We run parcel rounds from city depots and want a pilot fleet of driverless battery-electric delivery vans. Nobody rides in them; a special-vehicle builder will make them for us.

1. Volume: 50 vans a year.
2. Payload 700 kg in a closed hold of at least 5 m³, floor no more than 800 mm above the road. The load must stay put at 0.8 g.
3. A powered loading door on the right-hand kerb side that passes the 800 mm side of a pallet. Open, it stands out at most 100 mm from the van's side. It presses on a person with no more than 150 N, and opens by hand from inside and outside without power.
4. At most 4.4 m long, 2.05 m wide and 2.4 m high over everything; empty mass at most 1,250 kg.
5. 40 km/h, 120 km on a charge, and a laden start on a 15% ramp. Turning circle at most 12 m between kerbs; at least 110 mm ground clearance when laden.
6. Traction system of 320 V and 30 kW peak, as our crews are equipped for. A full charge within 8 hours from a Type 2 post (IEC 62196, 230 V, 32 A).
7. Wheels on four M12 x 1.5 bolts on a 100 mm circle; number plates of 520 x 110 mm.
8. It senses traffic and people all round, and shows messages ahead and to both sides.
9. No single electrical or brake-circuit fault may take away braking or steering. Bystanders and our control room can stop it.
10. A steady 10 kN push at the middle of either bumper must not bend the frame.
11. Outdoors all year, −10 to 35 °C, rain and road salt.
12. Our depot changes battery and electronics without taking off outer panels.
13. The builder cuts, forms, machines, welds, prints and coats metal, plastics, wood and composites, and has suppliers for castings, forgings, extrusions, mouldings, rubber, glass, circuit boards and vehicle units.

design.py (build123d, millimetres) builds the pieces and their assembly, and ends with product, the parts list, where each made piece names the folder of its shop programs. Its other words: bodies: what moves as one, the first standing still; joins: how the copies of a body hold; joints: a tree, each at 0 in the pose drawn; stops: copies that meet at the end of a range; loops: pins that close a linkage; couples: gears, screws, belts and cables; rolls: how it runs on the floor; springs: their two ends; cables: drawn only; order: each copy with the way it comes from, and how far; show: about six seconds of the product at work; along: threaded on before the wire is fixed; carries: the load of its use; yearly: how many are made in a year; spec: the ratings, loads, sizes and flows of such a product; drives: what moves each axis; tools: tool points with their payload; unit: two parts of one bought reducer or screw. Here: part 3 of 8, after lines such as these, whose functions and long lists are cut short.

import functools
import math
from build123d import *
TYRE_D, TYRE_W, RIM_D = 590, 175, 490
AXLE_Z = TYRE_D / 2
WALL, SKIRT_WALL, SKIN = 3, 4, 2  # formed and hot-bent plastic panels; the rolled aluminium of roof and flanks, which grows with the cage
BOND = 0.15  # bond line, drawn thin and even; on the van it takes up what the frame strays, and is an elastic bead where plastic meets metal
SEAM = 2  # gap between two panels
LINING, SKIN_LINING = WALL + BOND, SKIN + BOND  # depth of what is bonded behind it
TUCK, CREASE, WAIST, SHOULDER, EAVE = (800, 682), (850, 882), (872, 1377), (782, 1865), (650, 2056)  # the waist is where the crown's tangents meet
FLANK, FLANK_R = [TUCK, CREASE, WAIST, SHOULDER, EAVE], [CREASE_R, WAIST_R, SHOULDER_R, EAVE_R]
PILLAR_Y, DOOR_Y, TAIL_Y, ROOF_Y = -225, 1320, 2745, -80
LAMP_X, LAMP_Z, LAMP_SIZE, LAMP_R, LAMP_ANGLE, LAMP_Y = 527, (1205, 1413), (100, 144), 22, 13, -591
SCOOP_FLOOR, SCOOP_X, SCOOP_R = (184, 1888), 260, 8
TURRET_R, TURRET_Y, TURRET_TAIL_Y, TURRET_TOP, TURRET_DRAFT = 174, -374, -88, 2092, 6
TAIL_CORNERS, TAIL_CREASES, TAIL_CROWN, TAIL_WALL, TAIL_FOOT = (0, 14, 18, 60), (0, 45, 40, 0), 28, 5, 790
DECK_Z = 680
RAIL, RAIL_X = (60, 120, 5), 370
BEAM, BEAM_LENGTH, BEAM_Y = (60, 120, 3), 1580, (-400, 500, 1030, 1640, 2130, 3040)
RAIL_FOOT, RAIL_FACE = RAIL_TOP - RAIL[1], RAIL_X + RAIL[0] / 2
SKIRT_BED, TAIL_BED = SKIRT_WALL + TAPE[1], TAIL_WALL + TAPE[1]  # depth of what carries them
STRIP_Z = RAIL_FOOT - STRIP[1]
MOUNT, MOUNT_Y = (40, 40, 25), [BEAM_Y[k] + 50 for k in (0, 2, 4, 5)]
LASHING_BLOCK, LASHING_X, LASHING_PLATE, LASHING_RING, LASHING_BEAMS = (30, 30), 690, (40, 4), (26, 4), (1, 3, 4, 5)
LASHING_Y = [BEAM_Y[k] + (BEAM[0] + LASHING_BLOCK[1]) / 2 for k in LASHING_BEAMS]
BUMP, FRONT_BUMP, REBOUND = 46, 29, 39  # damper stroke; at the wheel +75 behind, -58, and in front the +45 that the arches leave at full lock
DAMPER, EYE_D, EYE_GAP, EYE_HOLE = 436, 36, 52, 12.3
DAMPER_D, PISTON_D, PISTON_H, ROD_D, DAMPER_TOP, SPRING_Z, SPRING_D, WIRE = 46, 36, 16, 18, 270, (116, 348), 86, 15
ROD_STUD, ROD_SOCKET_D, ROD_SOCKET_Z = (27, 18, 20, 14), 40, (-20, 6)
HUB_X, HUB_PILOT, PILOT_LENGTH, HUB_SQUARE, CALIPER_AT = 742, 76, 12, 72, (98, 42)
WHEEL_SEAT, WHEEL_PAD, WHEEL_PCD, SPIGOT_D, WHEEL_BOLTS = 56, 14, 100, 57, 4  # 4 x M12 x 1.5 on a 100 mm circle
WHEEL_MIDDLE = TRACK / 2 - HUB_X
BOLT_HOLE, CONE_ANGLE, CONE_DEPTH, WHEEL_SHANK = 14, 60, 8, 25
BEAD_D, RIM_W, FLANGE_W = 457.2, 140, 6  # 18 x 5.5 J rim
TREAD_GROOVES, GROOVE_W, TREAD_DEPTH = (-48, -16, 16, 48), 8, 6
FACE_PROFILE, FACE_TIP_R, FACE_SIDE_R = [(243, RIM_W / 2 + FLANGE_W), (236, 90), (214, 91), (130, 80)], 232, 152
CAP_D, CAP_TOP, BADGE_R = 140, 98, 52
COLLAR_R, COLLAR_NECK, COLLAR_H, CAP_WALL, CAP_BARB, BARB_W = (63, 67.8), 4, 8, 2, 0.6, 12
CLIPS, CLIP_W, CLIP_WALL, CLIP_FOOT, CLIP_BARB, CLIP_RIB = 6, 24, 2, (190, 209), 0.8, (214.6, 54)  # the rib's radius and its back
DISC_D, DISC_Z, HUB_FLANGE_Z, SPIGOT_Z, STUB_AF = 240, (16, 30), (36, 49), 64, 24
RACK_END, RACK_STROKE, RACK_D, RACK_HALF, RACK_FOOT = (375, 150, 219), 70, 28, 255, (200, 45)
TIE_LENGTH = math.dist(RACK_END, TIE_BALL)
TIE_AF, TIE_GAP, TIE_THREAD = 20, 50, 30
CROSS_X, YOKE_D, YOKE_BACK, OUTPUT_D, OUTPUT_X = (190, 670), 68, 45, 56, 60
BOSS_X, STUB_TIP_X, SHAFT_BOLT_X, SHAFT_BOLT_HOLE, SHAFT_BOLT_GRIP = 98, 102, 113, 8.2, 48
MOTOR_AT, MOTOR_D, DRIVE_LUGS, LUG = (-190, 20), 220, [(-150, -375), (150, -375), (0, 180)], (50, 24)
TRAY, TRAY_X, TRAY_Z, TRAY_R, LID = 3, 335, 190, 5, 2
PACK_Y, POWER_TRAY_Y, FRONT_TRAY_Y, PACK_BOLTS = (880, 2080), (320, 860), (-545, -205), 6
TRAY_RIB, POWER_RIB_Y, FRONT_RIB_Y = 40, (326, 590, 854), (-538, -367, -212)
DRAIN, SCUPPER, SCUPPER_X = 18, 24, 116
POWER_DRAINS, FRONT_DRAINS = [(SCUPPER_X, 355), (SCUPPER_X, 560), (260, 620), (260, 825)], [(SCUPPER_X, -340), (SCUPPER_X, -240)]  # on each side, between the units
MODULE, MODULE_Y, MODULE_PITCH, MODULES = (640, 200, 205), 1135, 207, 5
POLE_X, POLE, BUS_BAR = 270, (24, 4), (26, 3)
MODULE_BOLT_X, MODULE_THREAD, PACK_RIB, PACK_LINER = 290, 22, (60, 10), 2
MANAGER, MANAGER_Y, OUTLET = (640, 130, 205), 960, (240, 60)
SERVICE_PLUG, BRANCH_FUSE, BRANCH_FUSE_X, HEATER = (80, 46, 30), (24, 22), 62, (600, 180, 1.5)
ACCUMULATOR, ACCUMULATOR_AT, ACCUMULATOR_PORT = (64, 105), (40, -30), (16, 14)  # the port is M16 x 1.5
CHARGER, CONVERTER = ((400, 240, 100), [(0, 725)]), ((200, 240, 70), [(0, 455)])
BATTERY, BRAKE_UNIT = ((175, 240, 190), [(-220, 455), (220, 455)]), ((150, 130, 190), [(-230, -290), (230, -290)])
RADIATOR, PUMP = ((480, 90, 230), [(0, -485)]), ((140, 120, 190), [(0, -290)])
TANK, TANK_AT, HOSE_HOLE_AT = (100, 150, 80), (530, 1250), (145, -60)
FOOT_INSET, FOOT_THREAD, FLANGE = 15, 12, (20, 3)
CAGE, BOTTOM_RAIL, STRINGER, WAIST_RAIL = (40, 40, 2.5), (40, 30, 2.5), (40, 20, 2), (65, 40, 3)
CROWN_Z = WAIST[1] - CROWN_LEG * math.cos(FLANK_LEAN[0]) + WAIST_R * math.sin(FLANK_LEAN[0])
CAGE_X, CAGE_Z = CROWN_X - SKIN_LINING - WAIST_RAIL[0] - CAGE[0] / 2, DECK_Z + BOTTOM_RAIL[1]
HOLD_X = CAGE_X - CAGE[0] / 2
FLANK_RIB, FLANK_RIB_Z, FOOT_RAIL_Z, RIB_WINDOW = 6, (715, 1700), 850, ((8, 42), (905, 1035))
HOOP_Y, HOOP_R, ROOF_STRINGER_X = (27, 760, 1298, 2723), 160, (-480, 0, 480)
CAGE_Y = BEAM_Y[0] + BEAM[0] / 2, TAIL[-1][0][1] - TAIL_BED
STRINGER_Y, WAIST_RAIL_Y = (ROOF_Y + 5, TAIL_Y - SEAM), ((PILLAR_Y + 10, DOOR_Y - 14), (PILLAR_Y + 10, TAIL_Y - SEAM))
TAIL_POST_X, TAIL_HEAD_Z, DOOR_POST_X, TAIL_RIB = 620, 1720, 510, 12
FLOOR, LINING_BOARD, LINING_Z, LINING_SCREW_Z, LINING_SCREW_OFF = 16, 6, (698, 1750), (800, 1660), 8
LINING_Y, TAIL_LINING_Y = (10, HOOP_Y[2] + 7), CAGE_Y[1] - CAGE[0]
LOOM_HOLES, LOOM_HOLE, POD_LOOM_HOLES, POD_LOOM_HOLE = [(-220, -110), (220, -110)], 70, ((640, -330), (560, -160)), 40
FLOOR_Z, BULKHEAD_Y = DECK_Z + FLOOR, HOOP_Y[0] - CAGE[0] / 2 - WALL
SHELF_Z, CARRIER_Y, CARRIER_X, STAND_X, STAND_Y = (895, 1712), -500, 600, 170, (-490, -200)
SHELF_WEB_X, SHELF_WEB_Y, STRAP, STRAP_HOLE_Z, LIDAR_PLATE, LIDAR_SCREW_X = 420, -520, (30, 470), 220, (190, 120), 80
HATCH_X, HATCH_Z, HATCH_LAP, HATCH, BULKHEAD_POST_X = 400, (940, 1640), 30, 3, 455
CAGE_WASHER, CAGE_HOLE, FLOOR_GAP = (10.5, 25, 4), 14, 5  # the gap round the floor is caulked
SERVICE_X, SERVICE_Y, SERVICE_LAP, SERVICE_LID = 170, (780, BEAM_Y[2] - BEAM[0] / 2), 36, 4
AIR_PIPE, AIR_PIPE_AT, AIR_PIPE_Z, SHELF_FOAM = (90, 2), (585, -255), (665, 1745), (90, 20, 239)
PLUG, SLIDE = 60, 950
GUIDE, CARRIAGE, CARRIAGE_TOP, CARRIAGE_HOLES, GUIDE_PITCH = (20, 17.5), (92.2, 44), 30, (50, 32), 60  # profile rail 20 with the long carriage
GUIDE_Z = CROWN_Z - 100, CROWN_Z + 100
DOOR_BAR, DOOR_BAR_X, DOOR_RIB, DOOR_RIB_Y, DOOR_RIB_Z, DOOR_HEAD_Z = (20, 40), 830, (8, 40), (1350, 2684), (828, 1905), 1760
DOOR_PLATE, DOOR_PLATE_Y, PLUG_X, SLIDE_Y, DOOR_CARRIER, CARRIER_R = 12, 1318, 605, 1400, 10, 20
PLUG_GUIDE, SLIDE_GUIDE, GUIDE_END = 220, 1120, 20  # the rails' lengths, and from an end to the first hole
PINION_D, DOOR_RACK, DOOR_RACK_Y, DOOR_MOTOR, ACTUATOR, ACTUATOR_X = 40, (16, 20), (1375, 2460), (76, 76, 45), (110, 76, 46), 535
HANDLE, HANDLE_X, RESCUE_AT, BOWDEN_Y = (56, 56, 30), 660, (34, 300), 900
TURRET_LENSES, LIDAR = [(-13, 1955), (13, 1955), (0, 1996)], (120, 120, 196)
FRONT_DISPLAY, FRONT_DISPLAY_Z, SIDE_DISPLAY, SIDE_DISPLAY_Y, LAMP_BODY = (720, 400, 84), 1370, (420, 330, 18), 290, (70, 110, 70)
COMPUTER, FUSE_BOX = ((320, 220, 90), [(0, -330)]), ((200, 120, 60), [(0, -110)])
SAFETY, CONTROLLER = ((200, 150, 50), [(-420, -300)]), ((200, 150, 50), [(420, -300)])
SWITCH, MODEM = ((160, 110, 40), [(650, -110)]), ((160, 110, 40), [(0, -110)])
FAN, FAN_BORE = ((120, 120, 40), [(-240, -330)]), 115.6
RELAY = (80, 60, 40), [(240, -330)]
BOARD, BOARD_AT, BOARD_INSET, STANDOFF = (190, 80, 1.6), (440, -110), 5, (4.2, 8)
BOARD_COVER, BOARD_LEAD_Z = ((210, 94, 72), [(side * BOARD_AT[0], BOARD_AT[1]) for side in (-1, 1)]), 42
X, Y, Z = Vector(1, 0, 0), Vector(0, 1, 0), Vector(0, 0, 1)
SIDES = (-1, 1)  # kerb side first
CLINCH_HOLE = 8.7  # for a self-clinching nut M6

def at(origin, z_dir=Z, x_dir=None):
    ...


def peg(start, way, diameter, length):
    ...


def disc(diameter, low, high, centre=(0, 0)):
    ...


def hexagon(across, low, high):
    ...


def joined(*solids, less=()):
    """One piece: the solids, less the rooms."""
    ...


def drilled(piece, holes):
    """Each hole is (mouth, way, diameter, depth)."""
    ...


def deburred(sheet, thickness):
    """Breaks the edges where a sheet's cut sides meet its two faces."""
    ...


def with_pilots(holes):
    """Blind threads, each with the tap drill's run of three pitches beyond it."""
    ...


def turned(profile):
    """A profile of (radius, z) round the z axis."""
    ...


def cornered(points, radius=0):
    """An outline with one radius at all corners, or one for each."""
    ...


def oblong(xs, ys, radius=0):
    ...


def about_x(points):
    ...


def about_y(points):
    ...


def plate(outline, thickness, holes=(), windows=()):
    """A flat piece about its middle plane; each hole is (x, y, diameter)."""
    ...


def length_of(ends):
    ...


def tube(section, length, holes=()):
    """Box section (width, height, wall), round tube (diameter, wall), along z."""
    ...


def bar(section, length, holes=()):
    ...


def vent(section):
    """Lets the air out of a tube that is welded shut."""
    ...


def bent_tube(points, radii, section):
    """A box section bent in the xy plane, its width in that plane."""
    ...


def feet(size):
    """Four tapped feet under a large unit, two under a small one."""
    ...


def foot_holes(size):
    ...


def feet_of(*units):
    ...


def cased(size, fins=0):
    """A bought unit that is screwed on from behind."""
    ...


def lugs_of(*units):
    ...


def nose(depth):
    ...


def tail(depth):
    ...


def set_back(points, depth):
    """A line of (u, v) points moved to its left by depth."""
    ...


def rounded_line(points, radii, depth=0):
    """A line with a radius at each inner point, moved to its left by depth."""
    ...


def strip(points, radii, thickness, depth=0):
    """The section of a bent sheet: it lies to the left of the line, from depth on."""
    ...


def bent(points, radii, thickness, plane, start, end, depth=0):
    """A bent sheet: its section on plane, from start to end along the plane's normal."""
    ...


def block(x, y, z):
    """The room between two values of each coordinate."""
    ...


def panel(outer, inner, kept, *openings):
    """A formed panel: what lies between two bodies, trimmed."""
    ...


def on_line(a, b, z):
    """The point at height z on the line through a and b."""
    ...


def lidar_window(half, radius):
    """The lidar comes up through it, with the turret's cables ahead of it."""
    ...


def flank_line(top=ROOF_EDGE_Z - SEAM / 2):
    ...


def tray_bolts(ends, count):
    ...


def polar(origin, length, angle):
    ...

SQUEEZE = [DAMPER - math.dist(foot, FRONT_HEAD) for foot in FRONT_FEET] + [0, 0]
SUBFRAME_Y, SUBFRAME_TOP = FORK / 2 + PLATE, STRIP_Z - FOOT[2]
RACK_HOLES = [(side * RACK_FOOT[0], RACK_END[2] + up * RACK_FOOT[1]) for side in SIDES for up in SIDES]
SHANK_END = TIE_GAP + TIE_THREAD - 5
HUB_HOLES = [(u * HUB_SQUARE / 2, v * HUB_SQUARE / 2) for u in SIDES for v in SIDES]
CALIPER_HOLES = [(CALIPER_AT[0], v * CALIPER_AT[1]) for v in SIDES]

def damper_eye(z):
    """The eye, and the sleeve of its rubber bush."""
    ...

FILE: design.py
def make_damper_rod():
    """Its piston ends the rebound, its solid stop collar the bump; oil cushions the last 10 mm."""
    piston = DAMPER_TOP - 12 - REBOUND
    solids = [disc(PISTON_D, piston - PISTON_H, piston), disc(ROD_D, piston, DAMPER - 10), disc(40, DAMPER_TOP + BUMP, SPRING_Z[1]), disc(SPRING_D, SPRING_Z[1], SPRING_Z[1] + 8)]
    return joined(*solids, *damper_eye(DAMPER), less=[peg((0, -EYE_GAP, DAMPER), Y, EYE_HOLE, 2 * EYE_GAP)])


def make_bump_spacer():
    """Lengthens the stop collar of a front damper; it doesn't give, so the tyre never comes nearer to the arch."""
    return joined(disc(40, DAMPER_TOP + FRONT_BUMP, DAMPER_TOP + BUMP), less=[disc(ROD_D, 0, DAMPER)])


def make_coil_spring():
    """With its helper spring, which keeps it seated on the rebound. The payload sinks a front wheel by 15 mm, and 3 kN more bring it to its stop."""
    return tube((SPRING_D, WIRE), length_of(SPRING_Z))


def make_inner_coil_spring():
    return tube((SPRING_D, WIRE), length_of(SPRING_Z) - SQUEEZE[0])


# ================================================================ hubs, brakes and wheels, along the axle from the hub plate
HUB_THREADS = [((x, y, 0), Z, 12, 14) for x, y in HUB_HOLES]
CALIPER_THREADS = [((x, y, 0), Z, 10, 15) for x, y in CALIPER_HOLES]
WHEEL_HOLES = [polar((0, 0), WHEEL_PCD / 2, 45 + 360 / WHEEL_BOLTS * k) for k in range(WHEEL_BOLTS)]
WHEEL_THREADS = [((x, y, HUB_FLANGE_Z[1]), -Z, 12, length_of(HUB_FLANGE_Z)) for x, y in WHEEL_HOLES]
HUB_BACK, WHEEL_TOP = -PILOT_LENGTH - 6, WHEEL_SEAT + WHEEL_PAD
CONE = [(BOLT_HOLE / 2, -CONE_DEPTH), (BOLT_HOLE / 2 + CONE_DEPTH * math.tan(math.radians(CONE_ANGLE / 2)), 0)]


def make_hub_housing():
    flange = Pos(0, 0, 7) * plate(oblong((-48, 48), (-48, 48), 12), 14)
    return drilled(joined(flange, disc(HUB_PILOT, -PILOT_LENGTH, HUB_FLANGE_Z[0] - 0.1), less=[disc(50.1, -PILOT_LENGTH, HUB_FLANGE_Z[0])]), HUB_THREADS)


def make_hub():
    solids = [disc(60, HUB_BACK, -PILOT_LENGTH - 0.1), disc(50, HUB_BACK, HUB_FLANGE_Z[0]), disc(130, *HUB_FLANGE_Z), disc(SPIGOT_D, HUB_FLANGE_Z[1], SPIGOT_Z)]
    return drilled(joined(*solids, less=[hexagon(STUB_AF + 0.1, HUB_BACK, SPIGOT_Z)]), WHEEL_THREADS)


def make_brake_disc():
    (low, high), bore = DISC_Z, SPIGOT_D / 2 + 0.1
    hat = turned([(bore, HUB_FLANGE_Z[1]), (68, HUB_FLANGE_Z[1]), (68, low), (DISC_D / 2, low), (DISC_D / 2, high), (74, high), (74, WHEEL_SEAT), (bore, WHEEL_SEAT)])
    return joined(hat, less=[disc(BOLT_HOLE, high, WHEEL_SEAT, spot) for spot in WHEEL_HOLES])


def make_caliper():
    body = Pos(0, 0, 24) * plate(cornered(about_x([(82, 54), (124, 54), (140, 20)]), 8), 48)
    piston = disc(44, -36, 0, (CALIPER_AT[0] + 4, 0))
    return drilled(joined(body, piston, less=[disc(DISC_D + 6, DISC_Z[0] - 0.3, DISC_Z[1] + 0.3)]), CALIPER_THREADS)


def make_rim():
    """Three blades leave the hub at a tangent; a beaded collar takes the cap, and a rib in the barrel the face's clips."""
    bead, edge, flange = BEAD_D / 2, RIM_W / 2, RIM_W / 2 + FLANGE_W
    barrel = about_x([(bead - 12, edge - 10), (bead - 6, flange), (RIM_D / 2, flange), (RIM_D / 2, edge), (bead, edge), (bead - 6, edge - 22)])
    (inside, bead_r), neck, top = COLLAR_R, WHEEL_TOP + COLLAR_NECK, WHEEL_TOP + COLLAR_H
    collar = [(inside, WHEEL_TOP), (bead_r - 0.9, WHEEL_TOP), (bead_r - 0.9, neck), (bead_r, neck + 0.9), (bead_r, neck + 2), (bead_r - 1, top), (inside, top)]
    rib = [CLIP_RIB, (bead - 10, CLIP_RIB[1]), (bead - 10, CLIP_RIB[1] + 8), (CLIP_RIB[0], CLIP_RIB[1] + 2)]
    seat = turned([(0, -WHEEL_PAD), (BOLT_HOLE / 2, -WHEEL_PAD), *CONE, (0, 0)])
    with BuildPart() as blade:
        for x, ys, zs in ((40, (-58, 40), (WHEEL_SEAT, 84)), (125, (-44, 44), (72, 102)), (bead - 11, (-14, 34), (84, 102))):
            with BuildSketch(Plane.YZ.offset(x)):
                Polygon((ys[0], zs[0]), (ys[1], zs[0]), (ys[1], zs[1] - 12), (ys[0] + 12, zs[1]), (ys[0], zs[1] - 4), align=None)
        loft(ruled=True)
    with BuildPart() as rim:
        add([turned([(r, z + WHEEL_MIDDLE) for r, z in profile]) for profile in (barrel, rib)])
        with PolarLocations(0, 3):
            add(blade.part)
        add(disc(CAP_D + 2, WHEEL_SEAT, 110), mode=Mode.SUBTRACT)
        add([disc(CAP_D + 8, WHEEL_SEAT, WHEEL_TOP), turned(collar)])
    return joined(rim.part, less=[disc(SPIGOT_D + 0.2, WHEEL_SEAT, WHEEL_TOP), *(Pos(*spot, WHEEL_TOP) * seat for spot in WHEEL_HOLES)])


def make_wheel_bolt():
    tip = -CONE_DEPTH - WHEEL_SHANK
    return joined(turned([(0, tip), (6, tip), (6, -CONE_DEPTH), *CONE, (CONE[1][0], 1.5), (0, 1.5)]), hexagon(17, 1.5, 12))


def make_tyre():
    bead, edge, tread, side = BEAD_D / 2, RIM_W / 2, TYRE_D / 2, TYRE_W / 2
    casing = about_x([(bead, edge), (RIM_D / 2 + 1, edge), (RIM_D / 2 + 4, side), (tread, side)])
    air = about_x([(bead - 1, edge - 10), (RIM_D / 2 + 6, edge - 10), (RIM_D / 2 + 14, side - 10), (tread - 14, side - 14)])
    with BuildPart() as tyre:
        with BuildSketch(Plane((0, 0, WHEEL_MIDDLE), x_dir=X, z_dir=-Y)):
            add(cornered(casing, [0, 0, 10, 24, 24, 10, 0, 0]))
            add(cornered(air, [0, 0, 0, 14, 14, 0, 0, 0]), mode=Mode.SUBTRACT)
            with Locations([(tread, z) for z in TREAD_GROOVES]):
                Rectangle(2 * TREAD_DEPTH, GROOVE_W, mode=Mode.SUBTRACT)
        revolve(axis=Axis.Z)
    return tyre.part


def face_dish(depth):
    line = set_back([on_line(*FACE_PROFILE[1::-1], 40), *FACE_PROFILE[1:], (0, FACE_PROFILE[-1][1])], depth)
    with BuildPart() as dish:
        with BuildSketch(Plane.XZ):
            add(cornered([*line, (0, line[0][1])], [0, 7 - depth, 40 - depth, 0, 0, 0]))
        revolve(axis=Axis.Z)
    return dish.part


def triangle(tip, side, radius):
    """Three bowed sides with rounded tips."""
    with BuildSketch() as shape:
        with BuildLine():
            for angle in (0, 120, 240):
                ThreePointArc(polar((0, 0), tip, angle), polar((0, 0), side, angle + 60), polar((0, 0), tip, angle + 120))
        make_face()
        fillet(shape.vertices(), radius)
    return shape.sketch


def make_wheel_face():
    opening = extrude(triangle(FACE_TIP_R, FACE_SIDE_R, 45), 120)
    return panel(face_dish(0), face_dish(WALL), disc(TYRE_D, FACE_PROFILE[0][1] + BOND, 120), opening)


def make_face_clip():
    """Bonded under the wheel face; it centres the face in the rim and hooks behind the barrel's rib."""
    under = set_back(FACE_PROFILE[2:], WALL + BOND)
    heel, toe = (on_line(under[0][::-1], under[1][::-1], r)[::-1] for r in CLIP_FOOT)
    back, hook, knee = CLIP_RIB[0] - 0.05, CLIP_RIB[1] - 0.05, toe[1] - 5
    inside, barb = back - CLIP_WALL, CLIP_RIB[0] + CLIP_BARB
    profile = [heel, toe, (back, knee), (back, hook), (barb, hook), (barb, hook - 1.5), (back - 1, hook - 7), (inside, hook - 7), (inside, knee - 1), (toe[0] - 1, toe[1] - CLIP_WALL), (heel[0], heel[1] - CLIP_WALL)]
    with BuildPart() as clip:
        add(turned(profile))
        add(block((0, TYRE_D), (-CLIP_W / 2, CLIP_W / 2), (0, TYRE_W)), mode=Mode.INTERSECT)
    return clip.part


def make_hub_cap():
    """Covers the wheel bolts; three barbs in its thin wall snap over the rim's collar."""
    edge, inside, foot, tip, neck = CAP_D / 2, CAP_D / 2 - CAP_WALL, WHEEL_TOP, COLLAR_R[1] - CAP_BARB, WHEEL_TOP + COLLAR_NECK
    bead = turned([(edge - 1, foot), (inside, foot), (tip, foot + 2), (tip, neck), (inside, neck + 0.8), (edge - 1, neck + 0.8)])
    barb = bead & block((0, edge), (-BARB_W / 2, BARB_W / 2), (foot, CAP_TOP))
    with BuildPart() as cap:
        add(turned([(inside, foot), (edge, foot), (edge, CAP_TOP - 10), (BADGE_R - 12, CAP_TOP), (0, CAP_TOP), (0, CAP_TOP - 3), (BADGE_R - 12, CAP_TOP - 3), (inside, CAP_TOP - 12)]))
        with PolarLocations(0, 3):
            add(barb)
        with BuildSketch(Plane.XY.offset(CAP_TOP - 2.5)):
            add(triangle(BADGE_R, BADGE_R * 0.6, 10))
        extrude(amount=12)
        with BuildSketch(Plane.XY.offset(CAP_TOP + 5)):
            add(triangle(BADGE_R - 16, BADGE_R * 0.6 - 9, 6))
        extrude(amount=10, mode=Mode.SUBTRACT)
    return cap.part


# ================================================================ steering
RACK_TIP = RACK_END[0] - 30
RACK_THREADS = [((side * RACK_TIP, 0, 0), X * -side, 14, 20) for side in SIDES]
TIE_THREADS = [((0, 0, 0), Z, 12, TIE_THREAD), ((0, 0, TIE_LENGTH - 2 * TIE_GAP), -Z, 12, TIE_THREAD)]
RACK_FACE = SUBFRAME_Y - RACK_END[1]


def make_rack_housing():
    """With its belt cover, motor and controller."""
    motor = Vector(0, 15, 95)
    cover = at((-100, 0, 0), X, Y) * plate(cornered([(-34, -38), (38, -38), (motor.Y + 52, motor.Z + 50), (motor.Y - 50, motor.Z + 50)], 32), 44)
    pads = [block((side * RACK_FOOT[0] - 18, side * RACK_FOOT[0] + 18), (RACK_FACE, RACK_FACE + 16), (-RACK_FOOT[1] - 15, RACK_FOOT[1] + 15)) for side in SIDES]
    solids = [peg((-RACK_HALF, 0, 0), X, 56, 2 * RACK_HALF), cover, peg(motor - X * 80, X, 88, 150), peg(motor + X * 70, X, 96, 50), *pads]
    holes = [((x, RACK_FACE, z - RACK_END[2]), Y, 11, 16) for x, z in RACK_HOLES]
    return drilled(joined(*solids), [((-RACK_HALF, 0, 0), X, RACK_D + 0.1, 2 * RACK_HALF), *holes])


def make_rack_bar():
    """Its buffers end the stroke."""  # without its bellows
    buffers = [peg((side * (RACK_HALF + RACK_STROKE), 0, 0), X * side, 42, RACK_TIP - RACK_HALF - RACK_STROKE) for side in SIDES]
    return drilled(joined(peg((-RACK_TIP, 0, 0), X, RACK_D, 2 * RACK_TIP), *buffers), RACK_THREADS)


def make_axial_socket():
    seat = RACK_TIP - RACK_END[0]
    with BuildPart() as socket:
        add([disc(ROD_SOCKET_D, ROD_SOCKET_Z[0], 7), hexagon(32, seat, ROD_SOCKET_Z[0]), disc(14, seat - 17, seat)])
        Sphere(ROD_STUD[0] / 2 + 0.05, mode=Mode.SUBTRACT)
    return socket.part


def make_axial_stud():
    with BuildPart() as stud:
        Sphere(ROD_STUD[0] / 2)
        add([disc(13, 0, TIE_GAP - 19), disc(20, TIE_GAP - 19, TIE_GAP - 14), disc(12, TIE_GAP - 14, SHANK_END)])
    return stud.part


def make_rod_end():
    with BuildPart() as end:
        add([disc(ROD_SOCKET_D, *ROD_SOCKET_Z), peg((0, 0, 0), -X, 14, TIE_GAP - 14), peg((0, 0, 0), -X, 12, SHANK_END)])
        Sphere(ROD_STUD[0] / 2 + 0.05, mode=Mode.SUBTRACT)
    return end.part


def make_tie_rod():
    return drilled(hexagon(TIE_AF, 0, TIE_LENGTH - 2 * TIE_GAP), with_pilots(TIE_THREADS))


# ================================================================ drive unit and half shafts
OUTPUT_END, SHAFT_LENGTH = CROSS_X[0] - YOKE_BACK, length_of(CROSS_X)
STUB_START = HUB_X + HUB_BACK - CROSS_X[1]
STUB_END = STUB_START - HUB_BACK + SPIGOT_Z
DRIVE_EARTH_THREAD = [((250, MOTOR_AT[0], MOTOR_AT[1] + MOTOR_D / 2 + 40), -X, 10, 18)]


def make_drive_unit():
    """Motor, reducer, differential and inverter, about the differential's centre; the three lugs hold rubber bushes."""
    (y, z), top, lug_top = MOTOR_AT, MOTOR_AT[1] + MOTOR_D / 2, RAIL_FOOT - AXLE_Z
    gears = at((-35, 0, 0), X, Y) * plate(cornered([(105, -108), (105, 108), (y - 116, z + 118), (y - 116, z - 118)], 100), 80)
    solids = [gears, peg((-70, 0, 0), X, 190, 140), peg((-BOSS_X, 0, 0), X, 90, 2 * BOSS_X), peg((0, y, z), X, MOTOR_D, 280), block((-70, 250), (y - 110, y + 100), (top - 15, top + 95))]
    arms = [block((-170, 170), (DRIVE_LUGS[0][1] + 30, y - 60), (lug_top - 60, lug_top - 8)), block((-22, 22), (40, DRIVE_LUGS[2][1] - 30), (lug_top - 80, lug_top - 8))]
    lugs = [block((u - LUG[0] / 2, u + LUG[0] / 2), (v - 32, v + 32), (lug_top - LUG[1], lug_top)) for u, v in DRIVE_LUGS]
    holes = [((side * OUTPUT_X, 0, 0), X * side, OUTPUT_D + 0.1, 50) for side in SIDES] + [((side * OUTPUT_X, 0, 0), X * side, OUTPUT_D + 14.1, 10.1) for side in SIDES]
    return drilled(joined(*solids, *arms, *lugs), holes + DRIVE_EARTH_THREAD + [((u, v, lug_top), -Z, 13, LUG[1]) for u, v in DRIVE_LUGS])


def shaft_bolt_hole(z):
    return peg((0, -OUTPUT_D / 2, z), Y, SHAFT_BOLT_HOLE, OUTPUT_D)

def make_drive_output():
    """A cross bolt between its two flats keeps the half shaft's stub in the socket."""
    flats = [block((-OUTPUT_D, OUTPUT_D), (side * SHAFT_BOLT_GRIP / 2, side * OUTPUT_D), (SHAFT_BOLT_X - 12, SHAFT_BOLT_X + 12)) for side in SIDES]
    rooms = [hexagon(STUB_AF + 0.1, STUB_TIP_X - 2, OUTPUT_END), shaft_bolt_hole(SHAFT_BOLT_X), *flats]
    return joined(disc(OUTPUT_D, OUTPUT_X + 0.05, OUTPUT_END), disc(OUTPUT_D + 14, OUTPUT_X + 0.05, OUTPUT_X + 10.05), less=rooms)


def yoke(pin, *shaft, less=()):
    """A fork about its cross, with its shaft along +z and its pins along pin."""
    across = Z.cross(pin)
    fork = [(Plane((0, 0, 0), x_dir=pin, z_dir=Z).location * block(x, y, (-20, 24))) for x, y in (((-20, 20), (-40, 40)), ((-40, 40), (13, 40)), ((-40, 40), (-40, -13)))]
    return joined(disc(YOKE_D, -14, YOKE_BACK), *shaft, less=[*fork, peg(across.cross(Z) * -40, pin, 14.1, 80), *less])


def make_inner_yoke():
    return yoke(X, hexagon(STUB_AF, YOKE_BACK, CROSS_X[0] - STUB_TIP_X), less=[shaft_bolt_hole(CROSS_X[0] - SHAFT_BOLT_X)])


def make_outer_yoke():
    return yoke(X, disc(50, YOKE_BACK, STUB_START), hexagon(STUB_AF, STUB_START, STUB_END - 2), disc(20, STUB_END - 2, STUB_END + 27))


def make_shaft_tube():
    return yoke(Y, disc(44, YOKE_BACK, SHAFT_LENGTH - 130), less=[hexagon(28.1, 150, SHAFT_LENGTH)])


def make_shaft_slider():
    return yoke(Y, hexagon(28, YOKE_BACK, 270))


def make_shaft_cross():
    pins = [peg(way * -half, way, d, 2 * half) for way in (X, Y) for d, half in ((14, 32), (20, 19.95))]
    return joined(disc(26, -11, 11), *pins)


# ================================================================ traction battery and trays
def tray_line(top):
    return about_y([(-RAIL_FACE, top - TRAY), (-TRAY_X, top - TRAY), (-TRAY_X, TRAY_Z)])


TRAY_RADII = [TRAY_R, TRAY_R + TRAY, TRAY_R + TRAY, TRAY_R]
PACK_RIB_Y = [MANAGER_Y, *(MODULE_Y + k * MODULE_PITCH for k in range(MODULES))]
MODULE_HOLES = [(side * MODULE_BOLT_X, y, 11) for y in PACK_RIB_Y for side in SIDES]
MODULE_THREADS = [((side * MODULE_BOLT_X, 0, 0), Z, 10, MODULE_THREAD) for side in SIDES]
PACK_RIB_HOLES = [((0, -PACK_RIB[1] / 2, MODULE[0] / 2 + side * MODULE_BOLT_X), Y, 11, PACK_RIB[1]) for side in SIDES]
SKID_Z, COLLAR = TRAY_Z - PACK_RIB[1] - TRAY, [size + 30 for size in OUTLET]


def tray(top, ends, bolts, *units, extra=()):
    holes = [((side * RAIL_X, y, top), -Z, 11, TRAY) for side in SIDES for y in tray_bolts(ends, bolts)]
    holes += [((x, y, TRAY_Z), Z, 6.6, TRAY) for x, y in feet_of(*units)]
    sheet = drilled(bent(tray_line(top), TRAY_RADII, TRAY, Plane.XZ, -ends[1], -ends[0]), [((x, y, TRAY_Z), Z, d, TRAY) for x, y, d in extra])
    return drilled(deburred(sheet, TRAY), holes)


def drains(spots):
    return [(side * x, y, DRAIN) for x, y in spots for side in SIDES]


def make_pack_tray():
    return tray(STRIP_Z - LID, PACK_Y, PACK_BOLTS, extra=MODULE_HOLES)


def make_power_tray():
    return tray(STRIP_Z, POWER_TRAY_Y, 2, CHARGER, CONVERTER, BATTERY, extra=drains(POWER_DRAINS))


def make_front_tray():
    return tray(STRIP_Z, FRONT_TRAY_Y, 2, RADIATOR, PUMP, BRAKE_UNIT, extra=[(x, -400, 40) for x in range(-240, 241, 80)] + drains(FRONT_DRAINS))


def make_pack_end():
    """Its ears fill the bends of the tray's flanges."""
    inside, top, radius = TRAY_X - TRAY, STRIP_Z - LID, TRAY_R + TRAY
    outline = cornered(about_y([(inside, TRAY_Z + TRAY), (inside, top - radius), (TRAY_X, top - radius), (TRAY_X, top)]), [TRAY_R, *[0] * 6, TRAY_R])
    return plate(outline, TRAY, [(side * (inside + radius), top - radius, 2 * radius) for side in SIDES])


def make_tray_rib():
    """Water runs out through its scuppers and past its cut corners."""
    wall, floor = TRAY_X - TRAY, TRAY_Z + TRAY
    outline = about_y([(wall - SCUPPER, floor), (wall, floor + SCUPPER * 0.75), (wall, floor + TRAY_RIB)])
    return plate(cornered(outline), TRAY, [(side * SCUPPER_X, floor, SCUPPER) for side in SIDES])


def make_pack_rib():
    return bar(PACK_RIB, MODULE[0], PACK_RIB_HOLES)


def make_skid_plate():
    """A second floor under the ribs, which takes stones and kerbs."""
    return deburred(plate(oblong((-TRAY_X, TRAY_X), PACK_Y, 20), TRAY, MODULE_HOLES), TRAY)


def manager_window(size):
    return oblong((-size[0] / 2 - 1, size[0] / 2 + 1), (MANAGER_Y - size[1] / 2 - 1, MANAGER_Y + size[1] / 2 + 1), 1)


def make_pack_liner():
    """Insulates the lid from the poles and bus bars."""
    return plate(oblong((-MODULE[0] / 2, MODULE[0] / 2), (PACK_Y[0] + 15, PACK_Y[1] - 15), 8), PACK_LINER, windows=[manager_window(COLLAR)])


def make_pack_lid():
    holes = [(side * RAIL_X, y, 11) for side in SIDES for y in tray_bolts(PACK_Y, PACK_BOLTS)]
    return deburred(plate(oblong((-RAIL_FACE, RAIL_FACE), PACK_Y, 8), LID, holes, [manager_window(OUTLET)]), LID)


POLE_THREADS = [((side * POLE_X, 0, MODULE[2] + POLE[1]), -Z, 8, 16) for side in SIDES]


def with_poles(size):
    """A case with two insulated M8 poles, and a thread under each end plate."""
    return drilled(joined(bar(size[:2], size[2]), *(disc(POLE[0], size[2], size[2] + POLE[1], (side * POLE_X, 0)) for side in SIDES)), POLE_THREADS + MODULE_THREADS)


def make_module():
    return with_poles(MODULE)


def make_bus_bar():
    """Links the plus of one module to the minus of the next."""
    half = BUS_BAR[0] / 2
    return plate(oblong((-half, half), (-half, MODULE_PITCH + half), 5), BUS_BAR[1], [(0, y, 9) for y in (0, MODULE_PITCH)])


def make_pack_manager():
    """Its outlet, with sockets, branch fuses and service plug, stands through the lid, which is sealed to the collar round it."""
    collar = bar(COLLAR, STRIP_Z - LID - TRAY_Z - TRAY - MANAGER[2])
    return joined(with_poles(MANAGER), Pos(0, 0, MANAGER[2]) * collar, Pos(0, 0, MANAGER[2]) * bar(OUTLET, 75))


def make_service_plug():
    """Holds the main fuse, and is pulled by its grip through the opening in the floor."""
    length, _, height = SERVICE_PLUG
    grip = plate(oblong((-length / 2 + 4, length / 2 - 4), (height - 8, height + 30), 8), 12, windows=[oblong((-length / 2 + 12, length / 2 - 12), (height + 2, height + 22), 6)])
    return joined(rounded_box(SERVICE_PLUG, 8, 2), Rot(X=90) * grip)


def make_branch_fuse():
    """The screw cap of its holder."""
    diameter, height = BRANCH_FUSE
    return joined(disc(diameter, 0, height - 8), hexagon(diameter - 5, height - 8, height))


def make_module_heater():
    return bar(HEATER[:2], HEATER[2])


def make_charger():
    return cased(CHARGER[0], 12)


def make_converter():
    return cased(CONVERTER[0], 7)


def make_battery():
    return cased(BATTERY[0])


BRAKE_PORT = [((*ACCUMULATOR_AT, BRAKE_UNIT[0][2]), -Z, ACCUMULATOR_PORT[0], ACCUMULATOR_PORT[1] + 4)]


def make_brake_unit():
    return drilled(cased(BRAKE_UNIT[0]), BRAKE_PORT)


def make_accumulator():
    diameter, height = ACCUMULATOR
    with BuildPart() as vessel:
        add(disc(diameter, 14, height))
        fillet(vessel.edges().filter_by(GeomType.CIRCLE), 24)
        add([hexagon(30, 0, 18), disc(ACCUMULATOR_PORT[0], -ACCUMULATOR_PORT[1], 0)])
    return vessel.part


def make_radiator():
    size = RADIATOR[0]
    return drilled(cased(size), [((x, size[1] / 2, size[2] / 2), -Y, size[2] - 30, 35) for x in (-115, 115)])


def make_coolant_pump():
    return cased(PUMP[0])


def make_tank():
    """Hangs on the bulkhead above its whole circuit, and is filled through the hatch."""
    return joined(cased(TANK), peg((0, TANK[1] / 2, TANK[2] / 2), Y, 44, 18))


# ================================================================ body cage and hold
CAGE_BOLT_HOLES = [hole for y in MOUNT_Y for hole in (((0, -BOTTOM_RAIL[1] / 2, y - CAGE_Y[0]), Y, CAGE_HOLE, 5), ((0, BOTTOM_RAIL[1] / 2, y - CAGE_Y[0]), -Y, CAGE_WASHER[1] + 1, 5))]
LATCH_HOLES = [((way * CAGE[0] / 2 - CAGE_X, CROWN_Z + up * 25, 0), X * -way, d, CAGE[2] + 1) for up in SIDES for way, d in ((-1, 6.6), (1, 11))]
LINING_PILOTS = [((side * HOLD_X, z, LINING_SCREW_OFF), X * side, 3.8, CAGE[2] + 1) for side in SIDES for z in LINING_SCREW_Z]
LINING_SCREWS = [(y + way * LINING_SCREW_OFF, z) for y, way in zip(HOOP_Y, (1, -1, -1)) for z in LINING_SCREW_Z]
HOOP_TOP = EAVE[1] - SKIN_LINING - STRINGER[1] - CAGE[0] / 2
HATCH_SCREWS = [(side * (HATCH_X + HATCH_LAP / 2), z) for side in SIDES for z in (HATCH_Z[0], sum(HATCH_Z) / 2, HATCH_Z[1])]
BOARD_HOLES = [(u * (BOARD[0] / 2 - BOARD_INSET), v * (BOARD[1] / 2 - BOARD_INSET)) for u in (-1, 0, 1) for v in SIDES]
BOWDEN_HOLE = [((0, -BOTTOM_RAIL[1] / 2, BOWDEN_Y - CAGE_Y[0]), Y, 7, BOTTOM_RAIL[1])]  # on the left it only drains the rail
TANK_SCREWS = [(side * TANK_AT[0] + x, TANK_AT[1] + z) for side in SIDES for x, z in feet(TANK)]
HOOP_FACE, TUCK_LEAN = HOLD_X + CAGE[0], math.atan2(TUCK[0] - CREASE[0], CREASE[1] - TUCK[1])


def make_bottom_rail():
    """Its holes and the frame's mounts are drilled after welding, from one template."""
    return tube(BOTTOM_RAIL, length_of(CAGE_Y), CAGE_BOLT_HOLES + BOWDEN_HOLE)


def hoop_line():
    shoulder, eave, _ = set_back([SHOULDER, EAVE, (0, EAVE[1])], EAVE[1] - HOOP_TOP)
    corner = on_line(shoulder[::-1], eave[::-1], CAGE_X)[::-1]
    return about_y([(CAGE_X, CAGE_Z), corner, eave])


def hoop_outline(depth):
    """What lies within the hoop's centre line, set back by depth."""
    edges = rounded_line(hoop_line(), [HOOP_R] * 4, depth)
    return Face(Wire([*edges, Edge.make_line(edges[-1] @ 1, edges[0] @ 0)]))


def hoop(holes):
    return drilled(bent_tube(hoop_line(), [HOOP_R] * 4, CAGE), holes)


def make_hoop():
    return hoop(LINING_PILOTS)


def make_latch_hoop():
    return hoop(LATCH_HOLES)


def make_roof_stringer():
    return tube(STRINGER, length_of(STRINGER_Y))


def make_cant_rail():
    return tube(STRINGER, HOOP_Y[2] - STRINGER_Y[0])


def make_door_header():
    return tube(STRINGER, STRINGER_Y[1] - HOOP_Y[2])


def make_waist_rail_right():
    return tube(WAIST_RAIL, length_of(WAIST_RAIL_Y[0]))


def make_waist_rail_left():
    return tube(WAIST_RAIL, length_of(WAIST_RAIL_Y[1]))


def make_foot_rail_right():
    return tube(STRINGER, length_of(WAIST_RAIL_Y[0]))


def make_foot_rail_left():
    return tube(STRINGER, length_of(WAIST_RAIL_Y[1]))


def flank_rib(low, high, *windows):
    """Fills the room between a hoop and the skin."""
    edge = rounded_line(flank_line(), FLANK_R[:3], SKIN_LINING)
    inside = Face(Wire([*edge, *Wire.make_polygon([edge[-1] @ 1, (0, high), edge[0] @ 0], close=False).edges()]))
    return plate(inside & oblong((HOOP_FACE, 1000), (low, high)), FLANK_RIB, windows=windows)


def make_lower_flank_rib():
    """Notched for the foot rail; the cables pass through its window."""
    ends = [polar(on_line(TUCK, CREASE, FOOT_RAIL_Z), end * STRINGER[0] / 2, 90 + math.degrees(TUCK_LEAN)) for end in SIDES]
    xs, zs = RIB_WINDOW
    return flank_rib(FLANK_RIB_Z[0], CROWN_Z - WAIST_RAIL[1] / 2, strip(ends, [], SKIN_LINING + STRINGER[1]), oblong([HOOP_FACE + x for x in xs], zs, 10))


def make_upper_flank_rib():
    return flank_rib(CROWN_Z + WAIST_RAIL[1] / 2, FLANK_RIB_Z[1])


def make_tail_bar():
    return tube(CAGE, 2 * HOLD_X)


def make_bulkhead_foot():
    """Lies across the bottom rails ahead of the bulkhead, and takes the cargo's push from its posts."""
    return tube(CAGE, 2 * HOOP_FACE)


def make_tail_head():
    return tube(CAGE, 2 * TAIL_POST_X + CAGE[0])


def make_tail_post():
    return tube(CAGE, TAIL_HEAD_Z - DECK_Z - CAGE[1], vent(CAGE))


def make_door_post():
    return tube(CAGE, HOOP_TOP - CAGE[0] / 2 - FLOOR_Z, vent(CAGE))


def slice_of(body, plane):
    """The body's section, in the plane's own x and y."""
    face = plane.to_local_coords(max(section(Part([body]), plane).faces(), key=lambda face: face.area))
    return face if face.normal_at().Z > 0 else -face


def tail_rib_outline(depth=TAIL_BED):
    return slice_of(tail(depth), Plane.XZ.offset(SEAM - TAIL_Y - TAIL_RIB))


def make_tail_rib():
    return plate(tail_rib_outline(), TAIL_RIB, windows=[hoop_outline(CAGE[0] / 4), oblong((-1000, 1), (0, 2200)), oblong((0, 1000), (0, TAIL_FOOT + 10))])


def make_tail_bead():
    """The elastic bed of the tail's panels on a rib."""
    return plate(tail_rib_outline(TAIL_WALL), TAIL_RIB - 2 * SEAM, windows=[tail_rib_outline(), oblong((-1000, 1), (0, 2200)), oblong((0, 1000), (0, TAIL_FOOT + 20))])


def make_bulkhead():
    """Reaches down between the bottom rails, and is sealed to the floor."""
    outline = hoop_outline(-CAGE[0] / 2) + oblong((-HOLD_X, HOLD_X), (FLOOR_Z, CAGE_Z + CAGE[1]))
    return plate(outline, WALL, [(x, z, d) for spots, d in ((HATCH_SCREWS, 3.8), (TANK_SCREWS, 6.6)) for x, z in spots], [oblong((-HATCH_X, HATCH_X), HATCH_Z, 40)])


def make_hatch():
    return plate(oblong((-HATCH_X - HATCH_LAP, HATCH_X + HATCH_LAP), (HATCH_Z[0] - HATCH_LAP, HATCH_Z[1] + HATCH_LAP), 15), HATCH, [(x, z, 5.5) for x, z in HATCH_SCREWS])


def shelf(z, holes, *windows):
    """Its edge is bonded to the nose."""
    beside = [oblong(sorted((side * (HOLD_X + CAGE[0] - 8), side * 1000)), (PILLAR_Y - 10, 600)) for side in SIDES]
    pipes = [(side * AIR_PIPE_AT[0], AIR_PIPE_AT[1], AIR_PIPE[0] + 0.4) for side in SIDES]
    return plate(slice_of(nose(LINING), Plane.XY.offset(z)), WALL, holes + pipes, [oblong((-1000, 1000), (BULKHEAD_Y, 600)), *beside, *windows])


def sheet_holes(spots, diameter):
    return [((x, y, WALL / 2), -Z, diameter, WALL) for x, y in spots]


SHELF_LUGS = lugs_of(COMPUTER, FUSE_BOX, SAFETY, CONTROLLER, SWITCH, FAN, RELAY, BOARD_COVER)
SHELF_HOLES = sheet_holes([(u + x, v + y) for u, v in BOARD_COVER[1] for x, y in BOARD_HOLES], STANDOFF[0]) + sheet_holes(SHELF_LUGS, CLINCH_HOLE)
STRAP_X = FRONT_DISPLAY[0] / 2 - FOOT_INSET
STRAP_SCREWS = [(side * STRAP_X, FRONT_DISPLAY_Z + up * STRAP_HOLE_Z) for side in SIDES for up in SIDES]
CARRIER_HOLES = sheet_holes(STRAP_SCREWS, CLINCH_HOLE)
STAND_TOP = SCOOP_FLOOR[1] - LINING
STAND_HOLES = [((side * LIDAR_SCREW_X, TURRET_Y, STAND_TOP), -Z, CLINCH_HOLE, WALL) for side in SIDES]


def pod_loom_holes(shelf_number):
    """The lower shelf has two more, for the tanks' hoses."""
    spots = [(POD_LOOM_HOLES[0], HOSE_HOLE_AT), POD_LOOM_HOLES[1:]][shelf_number]
    return [(side * x, y, POD_LOOM_HOLE) for x, y in spots for side in SIDES]


def make_lower_shelf():
    holes = [(x, y, LOOM_HOLE) for x, y in LOOM_HOLES] + pod_loom_holes(0) + [(*FAN[1][0], FAN_BORE)]
    return drilled(shelf(SHELF_Z[0] + WALL / 2, holes), SHELF_HOLES)


def make_upper_shelf():
    """The bay's air rises through its window to the mouths of the air pipes."""
    return shelf(SHELF_Z[1] + WALL, [(x, y, 6.6) for x, y in feet_of(MODEM)] + pod_loom_holes(1), oblong((-120, 120), (STAND_Y[0] + 5, STAND_Y[1]), 30))


def make_air_pipe():
    """Leads the warm air from under the roof down through shelves and floor to the open, above the arch liner."""
    return tube(AIR_PIPE, length_of(AIR_PIPE_Z))


def make_shelf_foam():
    """Shuts the gap between the lower shelf and the flank, so that no air runs back to the fan."""
    return bar(SHELF_FOAM[:2], SHELF_FOAM[2])


def make_shelf_web():
    foot, top = BULKHEAD_Y - CAGE[0], CAGE_Z + CAGE[1]
    outline = [(BEAM_Y[0] - BEAM[0] / 2, FLOOR_Z), (foot, FLOOR_Z), (foot, top), (BULKHEAD_Y, top), (BULKHEAD_Y, SHELF_Z[0]), (SHELF_WEB_Y, SHELF_Z[0])]
    return plate(cornered(outline, [0, 0, 0, 0, 0, 3]), WALL, windows=[oblong((BEAM_Y[0] + 60, foot - 60), (FLOOR_Z + 60, SHELF_Z[0] - 60), 30)])


def make_carrier_post():
    return tube(STRINGER, length_of(SHELF_Z) - WALL, vent(STRINGER))


def lamp_places():
    return [at((side * LAMP_X, CARRIER_Y, z), -Y, X * side) for side in SIDES for z in LAMP_Z]


def lamp_screws():
    return [(place * Pos(x, y, 0)).position for place in lamp_places() for x, y in feet(LAMP_BODY)]


def make_mask_carrier():
    """The display comes out backward through its window."""
    holes = [(p.X, p.Z, 6.6) for p in lamp_screws()] + [(side * LAMP_X, z, 24) for side in SIDES for z in LAMP_Z]
    x, z = (size / 2 + 3 for size in FRONT_DISPLAY[:2])
    windows = [oblong((-x, x), (FRONT_DISPLAY_Z - z, FRONT_DISPLAY_Z + z), 6), oblong((-x, x), (SHELF_Z[0] + 60, FRONT_DISPLAY_Z - z - 70), 40)]
    return drilled(plate(oblong((-CARRIER_X, CARRIER_X), (SHELF_Z[0] + WALL, SHELF_Z[1])), WALL, holes, windows), CARRIER_HOLES)


def make_display_strap():
    heights = [up * z for up in SIDES for z in (FRONT_DISPLAY[1] / 2 - FOOT_INSET, STRAP_HOLE_Z)]
    return plate(oblong((-STRAP[0] / 2, STRAP[0] / 2), (-STRAP[1] / 2, STRAP[1] / 2), 5), WALL, [(0, z, 6.6) for z in heights])


def stand_line():
    return about_y([(STAND_X, SHELF_Z[1] + WALL), (STAND_X, STAND_TOP)])


def stand_blank():
    return joined(bent(stand_line(), [TRAY_R + WALL] * 2, WALL, Plane.XZ, -STAND_Y[1], -STAND_Y[0]), less=[lidar_window(LIDAR[0] / 2 + 4, 6)])


def make_lidar_stand():
    return drilled(stand_blank(), STAND_HOLES)


def make_lidar_plate():
    x, y = (size / 2 for size in LIDAR_PLATE)
    return plate(oblong((-x, x), (-y, y), 5), WALL, [(u, v, 6.6) for u, v in feet(LIDAR) + [(side * LIDAR_SCREW_X, 0) for side in SIDES]])


SERVICE_SCREWS = [(SERVICE_X + SERVICE_LAP / 2, y - end * 20) for y, end in zip(SERVICE_Y, SIDES)]
SERVICE_PILOTS = [((x, y, FLOOR / 2), -Z, 3.8, FLOOR) for x, y in SERVICE_SCREWS]


def floor_board(start, end, holes=(), windows=()):
    """Half the width of the hold; the boards meet on the deck beams."""
    eyes = [(LASHING_X, y, 16) for y in LASHING_Y if start < y < end]
    return plate(oblong((0.5, HOLD_X - FLOOR_GAP), (start + 0.5, end - 0.5)), FLOOR, [*holes, *eyes], windows)


def make_floor_front():
    return floor_board(BEAM_Y[0] - BEAM[0] / 2, BEAM_Y[1], [(*LOOM_HOLES[1], LOOM_HOLE), (*HOSE_HOLE_AT, POD_LOOM_HOLE), (*AIR_PIPE_AT, AIR_PIPE[0] + 2 * FLOOR_GAP)])


def floor_middle_blank():
    """Open over the pack's service plug and fuses."""
    return floor_board(BEAM_Y[1], BEAM_Y[3], windows=[oblong((-SERVICE_X, SERVICE_X), SERVICE_Y, 20)])


def make_floor_middle():
    return drilled(floor_middle_blank(), SERVICE_PILOTS)


def make_service_lid():
    half, (front, back) = SERVICE_X + SERVICE_LAP, SERVICE_Y
    return plate(oblong((-half, half), (front - SERVICE_LAP, back + SERVICE_LAP), 20), SERVICE_LID, [(side * x, y, 5.5) for side in SIDES for x, y in SERVICE_SCREWS])


def make_floor_door():
    return floor_board(BEAM_Y[3], BEAM_Y[4])


def make_floor_rear():
    return floor_board(BEAM_Y[4], TAIL_LINING_Y - FLOOR_GAP)


def make_front_lining():
    """Comes off for the side display and the cables behind it."""
    return plate(oblong(LINING_Y, LINING_Z, 5), LINING_BOARD, [(y, z, 5.5) for y, z in LINING_SCREWS])


def rear_lining(start):
    return plate(oblong((start, TAIL_LINING_Y - LINING_BOARD), LINING_Z, 5), LINING_BOARD)


def make_rear_lining_left():
    return rear_lining(LINING_Y[1] + 1)


def make_rear_lining_right():
    return rear_lining(HOOP_Y[3] + 7)


def make_tail_lining():
    half = HOLD_X - LINING_BOARD - 0.5
    return plate(oblong((-half, half), LINING_Z, 5), LINING_BOARD)


# ================================================================ door
def guide_holes(length, travel):
    """Along a rail, from where its carriage starts."""
    first = GUIDE_END - (length - CARRIAGE[0] - travel) / 2
    return [first + k * GUIDE_PITCH for k in range(length // GUIDE_PITCH + 1)]


PLUG_SCREWS, SLIDE_SCREWS = guide_holes(PLUG_GUIDE, PLUG), guide_holes(SLIDE_GUIDE, SLIDE)
DOOR_BAR_Y = DOOR_RIB_Y[0] + DOOR_RIB[0] / 2, DOOR_RIB_Y[1] - DOOR_RIB[0] / 2
CARRIER_FACE = DOOR_BAR_X - CARRIAGE_TOP, DOOR_PLATE_Y + DOOR_PLATE + CARRIAGE_TOP
CARRIAGE_THREADS = [((CARRIAGE[0] / 2 + u * CARRIAGE_HOLES[0] / 2, v * CARRIAGE_HOLES[1] / 2, CARRIAGE_TOP), -Z, 5, 6) for u in SIDES for v in SIDES]
PINION = Vector(-DOOR_BAR_X - DOOR_BAR[0] / 2, SLIDE_Y + CARRIAGE[0] / 2, GUIDE_Z[0] + DOOR_BAR[1] / 2 + DOOR_RACK[1] + PINION_D / 2)
RACK_SCREWS = [SLIDE_Y + SLIDE_SCREWS[k] + GUIDE_PITCH / 2 for k in (0, 6, 11, 17)]
DOOR_BAR_THREADS = [((-DOOR_BAR[0] / 2, 0, SLIDE_Y + s - DOOR_BAR_Y[0]), X, 5, DOOR_BAR[0]) for s in SLIDE_SCREWS]
RACK_BAR_HOLES = [((0, -DOOR_BAR[1] / 2, y - DOOR_BAR_Y[0]), Y, 5.5, DOOR_BAR[1]) for y in RACK_SCREWS]
DOOR_RACK_THREADS = [((0, -DOOR_RACK[1] / 2, y - DOOR_RACK_Y[0]), Y, 5, 12) for y in RACK_SCREWS]
DOOR_PLATE_THREADS = [((-PLUG_X - s, z, -DOOR_PLATE / 2), Z, 5, DOOR_PLATE) for z in GUIDE_Z for s in PLUG_SCREWS]
PLUG_GUIDES = [at((-PLUG_X, DOOR_PLATE_Y + DOOR_PLATE, z), Y, -X) for z in GUIDE_Z]
SLIDE_GUIDES = [at((-DOOR_BAR_X, SLIDE_Y, z), X, Y) for z in GUIDE_Z]
ACTUATOR_PLACE = at((-ACTUATOR_X, DOOR_PLATE_Y + DOOR_PLATE, CROWN_Z), Y, -X)
MOTOR_PLACE = at((DOOR_CARRIER - CARRIER_FACE[0], PINION.Y, PINION.Z), X, Y)
HANDLE_PLACE = at((-HANDLE_X, DOOR_PLATE_Y, (CROWN_Z + GUIDE_Z[1]) / 2), -Y, X)
ACTUATOR_THREADS = [((x, y, 0), Z, 6, FOOT_THREAD) for x, y in ((5, -26), (40, 26))]
ROD_Z, ROD_TIP = 17, ACTUATOR[0] / 2 + 75
ROD_THREAD = [((ROD_TIP, 0, CARRIAGE_TOP), -Z, 6, FOOT_THREAD)]
LATCH_THREADS = [((0, up * 25, 0), Z, 6, FOOT_THREAD) for up in SIDES]


def moved(place, holes):
    return [((place * Pos(*mouth)).position, (place * Pos(*way)).position - place.position, *sizes) for mouth, way, *sizes in holes]


DOOR_PLATE_HOLES = [((p.X, p.Z, -DOOR_PLATE / 2), Z, 6.6, DOOR_PLATE) for p, *_ in moved(ACTUATOR_PLACE, ACTUATOR_THREADS) + moved(HANDLE_PLACE, foot_holes(HANDLE))]


def make_door_plate():
    blank = plate(oblong((-HOLD_X - CAGE[0], CAGE[0] / 2 - DOOR_POST_X), (GUIDE_Z[0] - 50, GUIDE_Z[1] + 50), 5), DOOR_PLATE)
    return drilled(blank, DOOR_PLATE_THREADS + DOOR_PLATE_HOLES)


def guide(travel, screws):
    """With a stop at each end of its carriage's travel."""
    end, half = CARRIAGE[0] + travel, GUIDE[0] / 2
    stops = [block(xs, (-half - 4, half + 4), (5, GUIDE[1] + 6)) for xs in ((-8, 0), (end, end + 8))]
    waists = [block((0, end), (side * 7.3, side * half), (7, 12)) for side in SIDES]
    holes = [hole for x in screws for hole in (((x, 0, 0), Z, 6, GUIDE[1]), ((x, 0, GUIDE[1]), -Z, 9.5, 8.5))]
    return drilled(joined(block((screws[0] - GUIDE_END, screws[-1] + GUIDE_END), (-half, half), (0, GUIDE[1])), *stops, less=waists), holes)


def make_plug_guide():
    return guide(PLUG, PLUG_SCREWS)


def make_slide_guide():
    return guide(SLIDE, SLIDE_SCREWS)


def make_carriage():
    length, half = (0, CARRIAGE[0]), GUIDE[0] / 2 + 0.03
    rooms = [block(length, (-half, half), zs) for zs in ((0, 7.03), (11.97, GUIDE[1] + 0.03))] + [block(length, (-7.4, 7.4), (0, GUIDE[1]))]
    return drilled(joined(block(length, (-CARRIAGE[1] / 2, CARRIAGE[1] / 2), (4.6, CARRIAGE_TOP)), less=rooms), CARRIAGE_THREADS)


def carrier_line():
    return [(-CARRIER_FACE[0], SLIDE_Y + CARRIAGE[0] + 15), (-CARRIER_FACE[0], CARRIER_FACE[1]), (8 - PLUG_X, CARRIER_FACE[1])]


def carrier_bolts():
    """Each (mouth, way, diameter): into the four carriages, the actuator's rod and the door motor."""
    holes = [hole for place in PLUG_GUIDES + SLIDE_GUIDES for hole in moved(place, CARRIAGE_THREADS)] + moved(ACTUATOR_PLACE, ROD_THREAD) + moved(MOTOR_PLACE, foot_holes(DOOR_MOTOR))
    return [(mouth - way * DOOR_CARRIER, way, d) for mouth, way, d, _ in holes]


def carrier_holes():
    """The door's seams are set in the wide holes on the plug's side, its yaw by shims under the carriages there; those on the door's side are close, so that rack and pinion keep their mesh."""
    return [(mouth, way, 7.2 if abs(way.Y) > 0.5 else {5: 5.3, 6: 6.4}[d], DOOR_CARRIER) for mouth, way, d in carrier_bolts()]


def carrier_blank():
    blank = bent(carrier_line(), [CARRIER_R + DOOR_CARRIER], DOOR_CARRIER, Plane.XY, GUIDE_Z[0] - 32, GUIDE_Z[1] + 32)
    return drilled(blank, [(MOTOR_PLACE.position, -X, PINION_D + 2, DOOR_CARRIER)])


def make_door_carrier():
    return drilled(carrier_blank(), carrier_holes())
